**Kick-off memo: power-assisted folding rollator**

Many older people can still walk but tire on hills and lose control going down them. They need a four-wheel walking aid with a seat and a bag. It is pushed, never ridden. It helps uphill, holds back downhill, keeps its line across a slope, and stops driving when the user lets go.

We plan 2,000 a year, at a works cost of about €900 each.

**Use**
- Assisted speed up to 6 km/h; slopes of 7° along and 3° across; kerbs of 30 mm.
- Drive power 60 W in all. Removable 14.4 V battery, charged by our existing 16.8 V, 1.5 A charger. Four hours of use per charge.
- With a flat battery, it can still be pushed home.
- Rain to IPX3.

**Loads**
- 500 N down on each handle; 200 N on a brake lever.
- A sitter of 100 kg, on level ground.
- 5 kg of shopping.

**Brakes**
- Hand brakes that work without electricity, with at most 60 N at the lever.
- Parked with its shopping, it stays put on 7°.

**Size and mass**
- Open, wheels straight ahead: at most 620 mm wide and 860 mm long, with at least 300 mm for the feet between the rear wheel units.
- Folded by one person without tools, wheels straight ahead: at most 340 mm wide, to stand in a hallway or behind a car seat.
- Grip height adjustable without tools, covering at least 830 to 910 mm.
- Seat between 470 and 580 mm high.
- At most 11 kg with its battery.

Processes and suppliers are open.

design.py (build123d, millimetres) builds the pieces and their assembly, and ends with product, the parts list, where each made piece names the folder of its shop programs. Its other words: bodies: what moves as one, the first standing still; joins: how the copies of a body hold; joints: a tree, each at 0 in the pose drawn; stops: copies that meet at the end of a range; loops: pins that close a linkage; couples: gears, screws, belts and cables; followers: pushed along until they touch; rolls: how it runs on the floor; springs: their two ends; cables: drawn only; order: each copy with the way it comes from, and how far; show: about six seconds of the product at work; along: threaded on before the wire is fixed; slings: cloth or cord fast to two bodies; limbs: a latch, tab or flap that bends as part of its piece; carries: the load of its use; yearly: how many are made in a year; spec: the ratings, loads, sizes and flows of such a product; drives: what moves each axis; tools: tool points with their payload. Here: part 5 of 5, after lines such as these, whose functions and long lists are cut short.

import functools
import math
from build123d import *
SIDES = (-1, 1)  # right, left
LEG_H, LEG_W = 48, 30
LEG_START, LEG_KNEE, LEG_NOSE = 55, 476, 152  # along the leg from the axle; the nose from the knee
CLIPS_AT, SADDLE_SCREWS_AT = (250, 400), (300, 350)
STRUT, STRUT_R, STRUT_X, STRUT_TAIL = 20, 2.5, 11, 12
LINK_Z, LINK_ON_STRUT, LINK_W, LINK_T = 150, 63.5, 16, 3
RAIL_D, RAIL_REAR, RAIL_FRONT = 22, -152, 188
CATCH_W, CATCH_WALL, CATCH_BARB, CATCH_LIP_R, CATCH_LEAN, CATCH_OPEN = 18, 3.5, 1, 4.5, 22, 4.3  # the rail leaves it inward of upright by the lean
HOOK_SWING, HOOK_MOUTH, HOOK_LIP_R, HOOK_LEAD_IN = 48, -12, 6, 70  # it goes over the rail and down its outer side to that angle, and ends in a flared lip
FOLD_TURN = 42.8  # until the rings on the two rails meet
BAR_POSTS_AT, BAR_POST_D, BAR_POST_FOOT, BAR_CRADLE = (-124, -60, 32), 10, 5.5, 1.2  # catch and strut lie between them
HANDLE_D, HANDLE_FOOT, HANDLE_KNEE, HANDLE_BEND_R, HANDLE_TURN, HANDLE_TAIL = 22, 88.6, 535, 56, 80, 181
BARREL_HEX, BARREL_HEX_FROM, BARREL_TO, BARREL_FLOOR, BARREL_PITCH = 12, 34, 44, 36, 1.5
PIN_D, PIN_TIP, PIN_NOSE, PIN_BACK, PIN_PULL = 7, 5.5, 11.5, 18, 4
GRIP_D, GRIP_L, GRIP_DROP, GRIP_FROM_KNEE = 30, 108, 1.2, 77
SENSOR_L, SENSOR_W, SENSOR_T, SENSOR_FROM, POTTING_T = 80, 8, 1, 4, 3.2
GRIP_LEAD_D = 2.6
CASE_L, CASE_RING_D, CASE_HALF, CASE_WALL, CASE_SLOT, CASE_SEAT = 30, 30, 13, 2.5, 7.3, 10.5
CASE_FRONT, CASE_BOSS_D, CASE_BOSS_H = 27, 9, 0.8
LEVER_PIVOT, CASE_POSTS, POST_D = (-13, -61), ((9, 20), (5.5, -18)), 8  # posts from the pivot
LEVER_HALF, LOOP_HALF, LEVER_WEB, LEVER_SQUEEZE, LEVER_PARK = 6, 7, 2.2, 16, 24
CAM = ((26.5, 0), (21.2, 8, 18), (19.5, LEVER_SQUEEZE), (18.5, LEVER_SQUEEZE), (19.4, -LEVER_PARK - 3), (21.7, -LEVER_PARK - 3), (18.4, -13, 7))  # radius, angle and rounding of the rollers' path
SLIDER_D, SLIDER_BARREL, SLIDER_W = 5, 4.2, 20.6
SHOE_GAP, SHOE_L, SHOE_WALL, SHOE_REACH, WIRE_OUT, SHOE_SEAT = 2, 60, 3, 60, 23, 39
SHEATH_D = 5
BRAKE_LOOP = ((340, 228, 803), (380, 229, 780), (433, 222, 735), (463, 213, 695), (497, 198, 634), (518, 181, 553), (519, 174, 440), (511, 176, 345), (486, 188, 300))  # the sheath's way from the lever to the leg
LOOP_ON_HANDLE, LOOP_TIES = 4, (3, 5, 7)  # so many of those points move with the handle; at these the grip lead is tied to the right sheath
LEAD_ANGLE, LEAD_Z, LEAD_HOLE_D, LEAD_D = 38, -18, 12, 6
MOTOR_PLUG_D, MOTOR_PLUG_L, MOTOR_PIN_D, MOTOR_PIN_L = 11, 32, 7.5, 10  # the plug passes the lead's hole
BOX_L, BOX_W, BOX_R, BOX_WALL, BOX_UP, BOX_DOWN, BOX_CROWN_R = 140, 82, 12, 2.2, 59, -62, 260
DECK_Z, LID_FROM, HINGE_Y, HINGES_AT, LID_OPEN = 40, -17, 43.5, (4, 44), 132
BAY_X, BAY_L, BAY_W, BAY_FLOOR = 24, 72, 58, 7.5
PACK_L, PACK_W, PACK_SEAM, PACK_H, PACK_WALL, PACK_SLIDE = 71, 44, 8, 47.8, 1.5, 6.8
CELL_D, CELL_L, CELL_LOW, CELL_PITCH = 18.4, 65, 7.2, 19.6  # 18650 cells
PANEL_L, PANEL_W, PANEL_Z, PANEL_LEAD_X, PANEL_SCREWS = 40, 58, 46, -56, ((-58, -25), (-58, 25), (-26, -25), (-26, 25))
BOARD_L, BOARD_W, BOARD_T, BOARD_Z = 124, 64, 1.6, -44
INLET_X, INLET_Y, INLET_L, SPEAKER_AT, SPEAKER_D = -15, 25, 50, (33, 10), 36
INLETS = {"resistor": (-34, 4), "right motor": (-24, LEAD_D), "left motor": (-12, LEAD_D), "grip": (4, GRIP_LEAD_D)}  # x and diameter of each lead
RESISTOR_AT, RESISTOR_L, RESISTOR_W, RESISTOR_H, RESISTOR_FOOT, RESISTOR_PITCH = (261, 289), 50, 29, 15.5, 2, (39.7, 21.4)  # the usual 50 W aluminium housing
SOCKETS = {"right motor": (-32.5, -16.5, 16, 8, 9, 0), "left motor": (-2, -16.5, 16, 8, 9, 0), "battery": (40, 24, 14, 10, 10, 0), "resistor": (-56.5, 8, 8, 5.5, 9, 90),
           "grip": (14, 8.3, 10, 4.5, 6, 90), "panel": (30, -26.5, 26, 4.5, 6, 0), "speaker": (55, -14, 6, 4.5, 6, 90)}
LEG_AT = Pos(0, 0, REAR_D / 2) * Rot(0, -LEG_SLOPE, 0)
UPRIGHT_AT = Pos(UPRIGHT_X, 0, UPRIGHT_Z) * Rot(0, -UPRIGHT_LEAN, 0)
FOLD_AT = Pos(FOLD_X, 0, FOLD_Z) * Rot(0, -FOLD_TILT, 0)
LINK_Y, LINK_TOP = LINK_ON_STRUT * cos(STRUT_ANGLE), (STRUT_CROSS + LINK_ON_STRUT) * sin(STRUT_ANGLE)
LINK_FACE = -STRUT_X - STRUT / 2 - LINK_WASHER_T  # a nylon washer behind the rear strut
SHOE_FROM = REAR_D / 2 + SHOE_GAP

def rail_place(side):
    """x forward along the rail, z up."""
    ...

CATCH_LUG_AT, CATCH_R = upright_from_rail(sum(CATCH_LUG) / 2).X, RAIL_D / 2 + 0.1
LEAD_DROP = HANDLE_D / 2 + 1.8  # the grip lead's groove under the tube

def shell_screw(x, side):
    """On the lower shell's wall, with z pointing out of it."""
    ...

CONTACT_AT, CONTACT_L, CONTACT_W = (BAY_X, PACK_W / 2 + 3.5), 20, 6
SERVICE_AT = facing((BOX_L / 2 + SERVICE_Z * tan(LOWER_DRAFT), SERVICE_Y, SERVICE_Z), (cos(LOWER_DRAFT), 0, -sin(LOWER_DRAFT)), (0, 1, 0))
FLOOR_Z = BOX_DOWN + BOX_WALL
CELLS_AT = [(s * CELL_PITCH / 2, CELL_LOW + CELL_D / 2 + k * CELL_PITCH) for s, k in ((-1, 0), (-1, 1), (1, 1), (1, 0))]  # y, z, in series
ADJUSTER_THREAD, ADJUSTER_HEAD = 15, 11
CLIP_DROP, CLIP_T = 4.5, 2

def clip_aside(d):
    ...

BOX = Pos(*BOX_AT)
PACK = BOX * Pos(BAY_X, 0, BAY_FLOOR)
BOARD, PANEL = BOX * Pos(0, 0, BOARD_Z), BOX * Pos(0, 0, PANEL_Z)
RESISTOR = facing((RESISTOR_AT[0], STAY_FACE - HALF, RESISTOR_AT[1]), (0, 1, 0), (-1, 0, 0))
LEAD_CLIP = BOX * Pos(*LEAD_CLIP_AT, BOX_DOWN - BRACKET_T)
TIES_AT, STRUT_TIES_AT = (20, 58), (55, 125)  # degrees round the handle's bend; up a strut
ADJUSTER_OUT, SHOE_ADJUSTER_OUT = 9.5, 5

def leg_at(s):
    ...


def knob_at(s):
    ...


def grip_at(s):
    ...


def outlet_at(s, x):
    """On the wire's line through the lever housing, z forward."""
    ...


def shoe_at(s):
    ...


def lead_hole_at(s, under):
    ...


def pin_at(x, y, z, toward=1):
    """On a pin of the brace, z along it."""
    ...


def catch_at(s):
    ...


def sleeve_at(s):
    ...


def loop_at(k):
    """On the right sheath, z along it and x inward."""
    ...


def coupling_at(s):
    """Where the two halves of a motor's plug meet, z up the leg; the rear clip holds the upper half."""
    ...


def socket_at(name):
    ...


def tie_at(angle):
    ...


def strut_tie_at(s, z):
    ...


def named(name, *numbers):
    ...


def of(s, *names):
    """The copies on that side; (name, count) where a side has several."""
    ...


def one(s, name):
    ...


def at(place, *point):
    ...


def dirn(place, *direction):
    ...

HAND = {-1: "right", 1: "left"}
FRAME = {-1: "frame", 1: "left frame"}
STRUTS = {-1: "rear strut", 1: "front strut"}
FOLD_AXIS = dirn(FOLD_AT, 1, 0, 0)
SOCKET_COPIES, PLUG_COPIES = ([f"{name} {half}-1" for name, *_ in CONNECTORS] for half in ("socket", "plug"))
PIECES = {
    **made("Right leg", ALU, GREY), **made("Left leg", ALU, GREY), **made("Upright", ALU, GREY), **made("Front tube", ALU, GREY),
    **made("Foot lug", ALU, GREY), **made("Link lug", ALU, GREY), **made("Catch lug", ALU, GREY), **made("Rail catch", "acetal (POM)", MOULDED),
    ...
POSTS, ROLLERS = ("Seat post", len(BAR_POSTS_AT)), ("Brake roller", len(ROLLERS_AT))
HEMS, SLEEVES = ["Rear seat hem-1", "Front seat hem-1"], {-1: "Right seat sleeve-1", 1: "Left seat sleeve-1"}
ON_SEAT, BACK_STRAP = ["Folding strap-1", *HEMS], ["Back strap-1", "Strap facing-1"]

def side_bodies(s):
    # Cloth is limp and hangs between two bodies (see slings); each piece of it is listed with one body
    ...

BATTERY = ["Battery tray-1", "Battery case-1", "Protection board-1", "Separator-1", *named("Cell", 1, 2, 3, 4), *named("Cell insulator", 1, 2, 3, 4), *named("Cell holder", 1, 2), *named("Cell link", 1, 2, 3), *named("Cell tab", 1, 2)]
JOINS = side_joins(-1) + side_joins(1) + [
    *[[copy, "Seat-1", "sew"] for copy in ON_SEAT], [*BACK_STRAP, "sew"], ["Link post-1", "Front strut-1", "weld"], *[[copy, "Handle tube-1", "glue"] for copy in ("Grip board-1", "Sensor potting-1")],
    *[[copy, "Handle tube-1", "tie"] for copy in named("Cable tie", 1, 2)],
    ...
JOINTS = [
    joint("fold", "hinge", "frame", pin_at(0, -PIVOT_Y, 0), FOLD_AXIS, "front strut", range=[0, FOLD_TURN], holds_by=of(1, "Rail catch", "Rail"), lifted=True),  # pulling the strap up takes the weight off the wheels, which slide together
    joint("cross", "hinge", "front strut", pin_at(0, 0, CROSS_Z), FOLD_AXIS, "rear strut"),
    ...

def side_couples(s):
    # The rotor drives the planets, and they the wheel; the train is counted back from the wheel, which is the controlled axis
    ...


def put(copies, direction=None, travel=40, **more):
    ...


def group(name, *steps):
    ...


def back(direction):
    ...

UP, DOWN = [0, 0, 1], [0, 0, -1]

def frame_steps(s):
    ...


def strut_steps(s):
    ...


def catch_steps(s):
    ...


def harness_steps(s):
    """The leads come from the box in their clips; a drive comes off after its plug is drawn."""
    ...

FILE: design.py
def handle_steps(s):
    hand, right, left = HAND[s], [0, -1, 0], [0, 1, 0]
    lean, ahead, out = dirn(UPRIGHT_AT, 0, 0, 1), dirn(grip_at(s), 1, 0, 0), dirn(knob_at(s), 0, 0, 1)
    sensor = [put("Grip board-1", dirn(grip_at(s), 0, 0, -1), 10), put("Sensor potting-1", in_place="poured")] if s < 0 else []
    return [group(f"{hand} knob", put(of(s, "Knob barrel")), put(of(s, "Knob spring"), back(out)), put(of(s, "Knob pin"), back(out), 60), put(of(s, "Knob"), out)),
            group(f"{hand} wire end", put(of(s, "Cable slider")), put(of(s, "Lever nipple"), back(ahead), 12),
                  *[put(of(s, ROLLERS)[k], side, 12) for k, side in ((1, left), (0, left), (2, right), (3, right))]),
            group(f"{hand} handle", put(of(s, "Handle tube")), put(of(s, "Collar"), back(lean), 180), put(of(s, "Guide sleeve"), back(lean), 170), put(of(s, "Handle plug"), back(lean)), put(of(s, "Plug pin"), left),
                  put(of(s, "Lever case left"), back(ahead), 150), *sensor, put(of(s, "Grip"), back(ahead), 120), put(f"@{hand} wire end", right), put(of(s, "Lever"), right), put(of(s, ("Lever adjuster nut", 2))[0], right),
                  put(of(s, "Lever case right"), right), put(of(s, ("Case nut", 3)), right), put(of(s, ("Case screw", 3)), left), put(of(s, "Case top screw"), dirn(grip_at(s), 0, 0, 1)),
                  put(of(s, ("Lever adjuster nut", 2))[1], ahead, 10), put(of(s, "Lever adjuster"), ahead, 20)),
            put(f"@{hand} handle", lean, 190), put(of(s, "Collar screw"), back(out)), put(f"@{hand} knob", out)]


def link_steps(s):
    rear, washers = back(FOLD_AXIS), of(s, ("Link washer", 2))
    inner = [put("Post washer-1", rear, 15), put("Post nut-1", rear, 15)] if s > 0 else [put("Short link bolt-1", rear, 45), put("Link nut-1", FOLD_AXIS, 15)]
    return [put(washers, rear, 20), put(of(s, "Link"), rear, 20), put(of(s, "Lug bolt"), rear, 30), put(of(s, "Lug nut"), FOLD_AXIS, 15), *inner]


def cloth_steps(s):
    out, washers = [0, s, 0], of(s, ("Strap washer", 4))
    return [put(of(s, ("Hook rivet", 2)), dirn(FOLD_AT * rail_place(s), 0, s, 0), 10),
            put(washers[:2], out, 15), put(of(s, ("Strap screw", 2)), out, 50), put(washers[2:], back(out), 15), put(of(s, ("Strap nut", 2)), back(out), 15)]


BOX_STEPS = [
    *[group(f"cell {k}", put(f"Cell-{k}"), put(f"Cell insulator-{k}", [(-1) ** (k + 1), 0, 0], 10)) for k in range(1, 5)],
    group("cells", put("Cell holder-1"), *[put(f"@cell {k}", [1, 0, 0]) for k in range(1, 5)], put("Cell holder-2", [1, 0, 0]), put(named("Cell link", 1, 3), [1, 0, 0]), put(["Cell link-2", "Cell tab-1", "Cell tab-2"], [-1, 0, 0])),
    group("battery", put("Battery tray-1"), put("Protection board-1", UP), put("Separator-1", UP), put("@cells", UP), put("Battery case-1", UP, 50)),
    group("lid", put("Lid-1"), put("Lid magnet-2", DOWN)),
    group("top", put("Upper shell-1"), put("Shell seal-1", DOWN, 25), put("Keypad-1", UP), put(named("Light pipe", *range(1, 7)), UP, 15), put("Panel board-1", DOWN, 70), put(named("Panel screw", 1, 2, 3, 4), DOWN, 70), put("Battery contact-1", UP, 45),
          put("@battery", path=[[0, -PACK_SLIDE, 0], [0, 0, 50]]), put("Lid magnet-1", UP), put("@lid", UP), put("Hinge pin-1", [-1, 0, 0], 12), put("Hinge pin-2", [1, 0, 0], 12)),
    group("electronics", put("Main board-1"), put(SOCKET_COPIES, UP)),
    group("box", put("Lower shell-1"), put("Lead grommet-1", DOWN, 15), put("Service cover-1", dirn(SERVICE_AT, 0, 0, 1), 15), put("Speaker-1", UP, 70),
          put("@electronics", UP, 60), put(named("Board screw", 1, 2, 3, 4), UP, 60), put(PLUG_COPIES, UP, 50), put("@top", UP),  # battery and panel lead are plugged in with the top held 90 above, on their service loops
          *[put(of(s, (name, 2)), dirn(shell_screw(0, s), 0, 0, 1), 15) for s in SIDES for name in ("Sealing washer", "Shell screw")]),
]
ORDER = [
    *frame_steps(-1), *frame_steps(1), strut_steps(-1), strut_steps(1),
    group("seat", put("Seat-1"), put(ON_SEAT, UP), *[put(SLEEVES[s], dirn(sleeve_at(s), 0, 1, 0), 60) for s in SIDES], *[put(of(s, "Seat bar"), dirn(FOLD_AT * rail_place(s), 1, 0, 0), 220) for s in SIDES]),
    group("brace", put("@rear strut"), put("@front strut", FOLD_AXIS, 60), put("Centre bolt-1", back(FOLD_AXIS), 80), put("Centre washer-1", FOLD_AXIS, 20), put("Centre nut-1", FOLD_AXIS, 20),
          put("@seat", dirn(FOLD_AT, 0, 0, 1)), put(named("Seat screw", *range(1, 2 * len(BAR_POSTS_AT) + 1)), dirn(FOLD_AT, 0, 0, -1), 45)),
    put("@right side"), put("@brace", [0, 1, 0], 60), put("@left side", [0, 1, 0], 60), put(named("Foot bolt", 1, 2), FOLD_AXIS, 90), *[put(named(name, 1, 2), back(FOLD_AXIS), 20) for name in ("Foot washer", "Foot nut")],
    *link_steps(-1), *link_steps(1), *catch_steps(-1), *catch_steps(1), *handle_steps(-1), *handle_steps(1), *BOX_STEPS,
    group("stay", put("Box stay-1"), put("Brake resistor-1", [0, 1, 0]), put(named("Resistor screw", 1, 2), [0, 1, 0], 20), put(named("Resistor nut", 1, 2), [0, -1, 0], 15)),
    group("holder", put("@box"), put("Box bracket-1", DOWN, 60), put(named("Shelf screw", 1, 2, 3), DOWN, 20), put("@stay", [0, 1, 0], 80), put(named("Stay screw", 1, 2), DOWN, 20),
          put(named("Ear screw", 1, 2), [-1, 0, 0], 20), put(named("Ear nut", 1, 2), [1, 0, 0], 10), put("Lead clip-1", DOWN, 20), put("Lead clip screw-1", DOWN, 20)),
    put("@holder", dirn(LEG_AT, 0, 0, 1), 45), put(named("Saddle screw", 1, 2), [0, 1, 0], 20), *harness_steps(-1), *harness_steps(1),
    put(named("Cable tie", 1, 2) + named("Strut tie", 1, 2, 3, 4) + named("Sheath tie", 1, 2, 3), in_place="tied"),
    group("bag", put("Bag gusset-1"), put("Bag side-1", [0, -1, 0]), put("Bag side-2", [0, 1, 0]), *[put(of(s, "Bag binding"), [0, s, 0]) for s in SIDES], put("Bag pocket-1", [1, 0, 0])), put("@bag", FOLD_AXIS, 200),
    put("Back strap-1", in_place="wound"),  # each end is folded half round its handle tube, and then screwed
    put("Strap facing-1", in_place="wound"),  # it is sewn on the flat strap, and bends with it
    *cloth_steps(-1), *cloth_steps(1),
]


def cable(d, finish, *stations):
    """A station is (body, point) or (body, point, direction); without one, the cable heads from the station before to the one after."""
    points = [Vector(*station[1]) for station in stations]
    through = []
    for k, (body, point, *given) in enumerate(stations):
        heading = Vector(*given[0]) if given else (points[k + 1] - points[k]).normalized() + (points[k] - points[k - 1]).normalized()
        through.append([body, [round(v, 2) for v in point], [round(v, 4) for v in heading.normalized()]])
    return {"d": d, "finish": finish, "through": through}


def on(body, place, point, direction=None):
    return (body, at(place, *point), *([dirn(place, *direction)] if direction else []))


def by_leg(s, along, outward, up, direction=None):
    return on(FRAME[s], leg_at(s), (along, s * outward, up), direction)


def loop_body(s, k):
    return f"{HAND[s]} handle" if k < LOOP_ON_HANDLE else FRAME[s]


def tied_run(aside):
    """The middle of the right bow, straight through each tie."""
    return [on(loop_body(-1, k), loop_at(k), (aside, 0, z), UP) for k in range(2, len(BRAKE_LOOP) - 1) for z in ((-3, 3) if k in LOOP_TIES else (0,))]


def brake_loop(s):
    """From beside the handle in a wide bow, down between frame and bag, and back under the leg."""
    bow = (0, 4, 12, 16, 20, 18, 6, 0, 0) if s > 0 else (0,) * len(BRAKE_LOOP)  # no lead is tied to the left one
    way = [(loop_body(s, k), (x + more, s * (y + more / 3), z)) for k, ((x, y, z), more) in enumerate(zip(BRAKE_LOOP, bow))]
    return way if s > 0 else [*way[:2], *tied_run(0), way[-1]]

def brake_cables(s):
    hand, frame, forward, down = HAND[s], FRAME[s], (0, 0, 1), (0, 0, -1)
    outlet, inlet = CASE_FRONT + ADJUSTER_OUT, SHOE_L + SHOE_ADJUSTER_OUT
    sheath = [*[on(f"{hand} handle", outlet_at(s, outlet + z), (0, 0, 0), forward) for z in (4, ADJUSTER_HEAD + 1)], *brake_loop(s),
              by_leg(s, 470, 4, -46), *[by_leg(s, x + end, clip_aside(LEAD_D), -LEG_H / 2 - CLIP_T - CLIP_DROP, (-1, 0, 0)) for x in CLIPS_AT[::-1] for end in (6, -6)], by_leg(s, 200, 21, -16),
              *[on(f"{hand} shoe", shoe_at(s), (WIRE_OUT, 0, inlet + z), down) for z in (ADJUSTER_HEAD + 1, 4)]]
    wire = [on(f"{hand} slider", outlet_at(s, LEVER_PIVOT[0] + CAM[0][0] - SLIDER_D / 2), (0, 0, 0), forward), *sheath, on(frame, shoe_at(s), (WIRE_OUT, 0, LEG_START - SHOE_FROM - 9.5), down)]
    return [cable(SHEATH_D, "black rubber", *sheath), cable(1.5, "steel", *wire)]


def through_clip(s, heading=1):
    return [by_leg(s, CLIPS_AT[1] + heading * end * 6, -clip_aside(LEAD_D), -LEG_H / 2 - CLIP_DROP, (heading, 0, 0)) for end in SIDES]


def on_coupling(s, end):
    return on(FRAME[s], coupling_at(s), (0, 0, end * MOTOR_PLUG_L), (0, 0, 1))


def motor_tail(s):
    hole = lead_hole_at(s, 1)
    return cable(LEAD_D, "black rubber", *[on(FRAME[s], hole, (0, 0, z), (0, 0, 1)) for z in (-21, 3)], by_leg(s, 90, -17, -42), by_leg(s, 160, -14, -35), on_coupling(s, -1))


def to_plug(name):
    (x, y, _, _, height, _), inlet = SOCKETS[name], INLETS[name][0]
    top, reach = BOARD_Z + BOARD_T + height + 3, Vector(x - inlet, y - INLET_Y) / 2
    return [*[on("frame", BOX, (inlet, INLET_Y, z), UP) for z in (BOX_DOWN - 5, top)], on("frame", BOX, (x - reach.X, y - reach.Y, top + reach.length), reach), on("frame", BOX, (x, y, top), DOWN)]


def in_box(*points):
    return [on("frame", BOX, point) for point in points]


def on_plug(name):
    return on("frame", socket_at(name), (0, 0, SOCKETS[name][4] + 3), DOWN)


def behind_strut(s, z, heading):
    return on(STRUTS[s], strut_tie_at(s, z), (-STRUT / 2 - 3.1, 0, 0), (0, 0, heading))


def grip_lead():
    """Tied to the handle's bend and along the brake sheath; the clip under the box takes any pull off its plug."""
    hand, rear = "right handle", -HANDLE_D / 2 - 1.5
    return cable(GRIP_LEAD_D, "black rubber", *[on(hand, grip_at(-1), (x, 0, -LEAD_DROP + 0.4), (1, 0, 0)) for x in (0.5 - SENSOR_FROM, CASE_L)], *[on(hand, tie_at(angle), (rear, 0, 0), DOWN) for angle in TIES_AT[::-1]],
                 (hand, (321, -224, 817)), *[(body, (x - 2, y + 1, z - 4)) for body, (x, y, z) in brake_loop(-1)[:2]],
                 *tied_run((SHEATH_D + GRIP_LEAD_D) / 2), ("frame", (485, -179, 301)), ("frame", (430, -180, 284)), ("frame", (372, -168, 300)),
                 *[on("frame", LEAD_CLIP, (end, clip_aside(GRIP_LEAD_D), -CLIP_DROP), (-1, 0, 0)) for end in (6, -6)], ("frame", (288, -153, 298)), *to_plug("grip"))


# Rails: the pack gives 14.4 V (12 to 16.8), 15 A at most, through its protection board, the blade contact and the battery lead (with its thermistor) to the main board's
#   15 A fuse. That feeds both bridges and, once the power key has latched it, the 5 V converter (amplifier, Hall sensors, relays) and the 3.3 V rail (controller, motion sensor, keys, lamps, grip).
# Right and left motor: a three-phase bridge each, 3.3 A rated and 7.2 A peak (x 0.1 N m/A x 4.6 x 0.93, less the seal's drag: 1.35 and 3 N m at the wheel), by an 8-core lead (three phases of 0.75 mm2,
#   three Hall signals, 5 V, ground) with a plug under the leg. Each Hall line has a pull-up to 3.3 V and a filter capacitor.
#   Two legs of each bridge have a shunt and an amplifier about 1.65 V, which read driving, braking and shorted current.
# Grip sensor: two potted electrodes over a driven shield, read by I2C through the 4-core grip lead. Both must feel the hand; a lost, frozen or unlikely reading counts as letting go. There is no stop button.
# Letting go stops the drives: the controller brakes to rest, and then holds each wheel at its Hall count (276 a turn, 1.7 mm). With its shopping on 7 degrees that takes 18 N of the rated 36, and 1.7 A a motor.
#   It doesn't switch itself off while it holds, and the voice asks for the parking brake.
# Without power (power key, flat or tripped pack, fuse, watchdog) a relay to each motor drops, and its rest contacts join the phases through 4.7 ohm each: 8 N at 1 m/s, so that it can be pushed home. That is no holding brake.
# Braking charges the pack. If the pack refuses, the controller's comparator switches the 10 ohm 50 W resistor on the box's stay in at 17.6 V (31 W), by a 2-core lead; a suppressor takes the edge.
#   A 3 A fuse, the resistor's thermal cut-out, and a second transistor that opens with the relays lie in series with it.
# In the pack, three sense wires lead from the cell links to the protection board.
# Keys and lamps: the 12-core panel lead. Loudspeaker: the amplifier, by the 2-core lead. The hand brakes are worked by wire and need no supply.
CABLES = [
    *brake_cables(-1), *brake_cables(1), grip_lead(), motor_tail(-1), motor_tail(1),
    cable(LEAD_D, "black rubber", on_coupling(-1, 1), ("frame", (262, -181, 207)), ("frame", (266, -152, 245)), *to_plug("right motor")),
    cable(LEAD_D, "black rubber", on_coupling(1, 1), *through_clip(1), ("left frame", (402, 178, 296)), ("left frame", (421, 150, 322)), *[behind_strut(-1, z, 1) for z in STRUT_TIES_AT],
          on("front strut", FOLD_AT, (-30, 0, 72), (0, -1, 0)), *[behind_strut(1, z, -1) for z in STRUT_TIES_AT[::-1]], ("frame", (432, -158, 318)), ("frame", (402, -184, 294)),
          *through_clip(-1, -1), ("frame", (322, -176, 240)), ("frame", (286, -148, 256)), *to_plug("left motor")),
    cable(INLETS["resistor"][1], "black rubber", on("frame", RESISTOR, (RESISTOR_L / 2, 0, RESISTOR_H / 2), (1, 0, 0)), ("frame", (221, -164, 287), (0, 1, 0)), ("frame", (235, -144, 289)), *to_plug("resistor")),
    cable(4, "red rubber", on("frame", BOX, (*CONTACT_AT, BAY_FLOOR - BOX_WALL), DOWN), *in_box((24, 12, -10), (24, -8, -8), (39, -22, -8), (54, -8, -8), (46, 9, -13)), on_plug("battery")),  # a service loop
    cable(4, "grey rubber", on("frame", PANEL, (PANEL_LEAD_X, 0, 0), DOWN), *in_box((-50, 14, 24), (-34, 20, 18), (-22, 4, 18), (-34, -14, 12), (-30, -24, -2), (-10, -24, -6), (12, -25, -12)), on_plug("panel")),  # a service loop
    *[cable(1.2, colour, on("frame", BOX, (SPEAKER_AT[0] + 12, SPEAKER_AT[1] + 2 * s, FLOOR_Z + 5.7), (1, 0, 0)), *[on("frame", BOARD, (BOARD_L / 2 + 1.4, SOCKETS["speaker"][1] + s, z), UP) for z in (-1, 11)],
            on("frame", socket_at("speaker"), (s, 0, SOCKETS["speaker"][4] + 3), DOWN)) for s, colour in zip(SIDES, ("black rubber", "red rubber"))],
    *[cable(1.5, colour, on("battery", PACK, (-CELL_L / 2 + 0.1, y, 5), (1, 0, 0)), on("battery", PACK, (-20, y / 2, PACK_WALL + 2), (1, 0, 0))) for (y, _), colour in zip(CELLS_AT[::3], ("black rubber", "red rubber"))],
    *[cable(0.6, "white rubber", *[on("battery", PACK, (end * (CELL_L / 2 + 0.55), y, z), DOWN) for z in (top, 7)], on("battery", PACK, (end * 20, y / 3, PACK_WALL + 1.5), (-end, 0, 0)))
      for end, y, top in ((1, CELLS_AT[0][0], CELLS_AT[0][1] - 3), (-1, 0, CELLS_AT[1][1] - 3), (1, CELLS_AT[3][0], CELLS_AT[3][1] - 3))],
]

product = {
    "name": "Power-assisted folding rollator",
    "yearly": 2000,
    "pieces": PIECES,
    "bodies": {**side_bodies(-1), **side_bodies(1), "lid": ["Lid-1", "Lid magnet-2"], "battery": BATTERY},
    "joins": JOINS,
    "joints": JOINTS,
    "loops": [{"between": [f"{HAND[s]} link", STRUTS[s]], "at": at(pin_at(LINK_FACE - LINK_T / 2, s * LINK_Y, LINK_TOP)), "axis": FOLD_AXIS} for s in SIDES],
    "couples": side_couples(-1) + side_couples(1),
    "limbs": [{"name": f"{HAND[s]} jaw", "of": one(s, "Rail catch"), "box": [[-RAIL_D, -RAIL_D, -CATCH_W], [0, RAIL_D, CATCH_W]], "at": at(catch_at(s), 0, -CATCH_R - CATCH_WALL / 2, 0), "axis": dirn(catch_at(s), 0, 0, 1), "range": [0, CATCH_OPEN]} for s in SIDES],
    "followers": [row for s in SIDES for row in ({"joint": f"{HAND[s]} slider", "between": [of(s, ROLLERS)[2], one(s, "Lever")], "toward": -1}, {"joint": f"{HAND[s]} jaw", "between": of(s, "Rail catch", "Rail"), "toward": -1})],
    "stops": [{"joint": "fold", "at": 0, "between": of(1, "Rail", "Rail catch")}, {"joint": "fold", "at": FOLD_TURN, "between": named("Hook ring", 4, 8)}, {"joint": "lid", "at": LID_OPEN, "between": ["Lid-1", "Upper shell-1"]},
              *[{"joint": f"{HAND[s]} lever", "at": end, "between": of(s, "Lever", "Lever case left")} for s in SIDES for end in (-LEVER_PARK, LEVER_SQUEEZE)]],
    "slings": [*[[copy, "rear strut", "front strut"] for copy in ("Seat-1", *HEMS)], *[[copy, "right hooks", "left hooks"] for copy in ("Bag gusset-1", "Bag pocket-1")], *[[copy, "right handle", "left handle"] for copy in BACK_STRAP]],
    "springs": [row for s in SIDES for row in (
        {"copy": one(s, "Knob spring"), "from": [f"{HAND[s]} knob", at(knob_at(s), 0, 0, PIN_BACK)], "to": [f"{HAND[s]} knob barrel", at(knob_at(s), 0, 0, BARREL_FLOOR)]},
        {"copy": one(s, "Shoe spring"), "from": [FRAME[s], at(shoe_at(s), WIRE_OUT, 0, LEG_START - SHOE_FROM)], "to": [f"{HAND[s]} shoe", at(shoe_at(s), WIRE_OUT, 0, SHOE_SEAT)]})],
    "rolls": {"along": [1, 0, 0], "wheels": [[f"{HAND[s]} {end.lower()} wheel", one(s, f"{end} tyre")] for s in SIDES for end in ("Rear", "Front")]},
    "drives": [{"joint": f"{HAND[s]} rear wheel", "by": of(s, "Stator", "Rotor"), "rated": 1.35, "peak": 3, "speed": 1272, "brake": False} for s in SIDES],
    "tools": [{"on": "Bag gusset-1", "at": at(FOLD_AT, 110, 0, 40), "payload_kg": 5}],  # the shopping; nobody rides while it drives
    "cables": CABLES,
    "order": ORDER,
    "carries": [{"on": ["Seat-1"], "newtons": 1000}, {"on": ["Bag gusset-1"], "newtons": 50}],
    "show": [{"move": {"roll": 500}, "seconds": 2}, {"move": {"right swivel": 35, "left swivel": 30}, "seconds": 0.7}, {"move": {"right swivel": 0, "left swivel": 0}, "seconds": 0.7},
             {"move": {"right lever": LEVER_SQUEEZE, "left lever": LEVER_SQUEEZE}, "seconds": 0.5}, {"move": {"right lever": 0, "left lever": 0}, "seconds": 0.5},
             {"move": {"fold": FOLD_TURN, "right hooks": HOOK_SWING, "left hooks": -HOOK_SWING}, "seconds": 1.5}, {"move": {"fold": 0, "right hooks": 0, "left hooks": 0}, "seconds": 1.2}],
    "spec": {"size": [740, 546, None], "grams": 9300, "volts": 14.4, "watts": 60, "ip": 3, "run_hours": 4,
             "loads": [*[{"on": one(s, "Handle tube"), "newtons": 500, "way": DOWN, "at": at(grip_at(s), -GRIP_L / 2, 0, 0)} for s in SIDES], {"joint": "right lever", "newtons": 200}]},
}
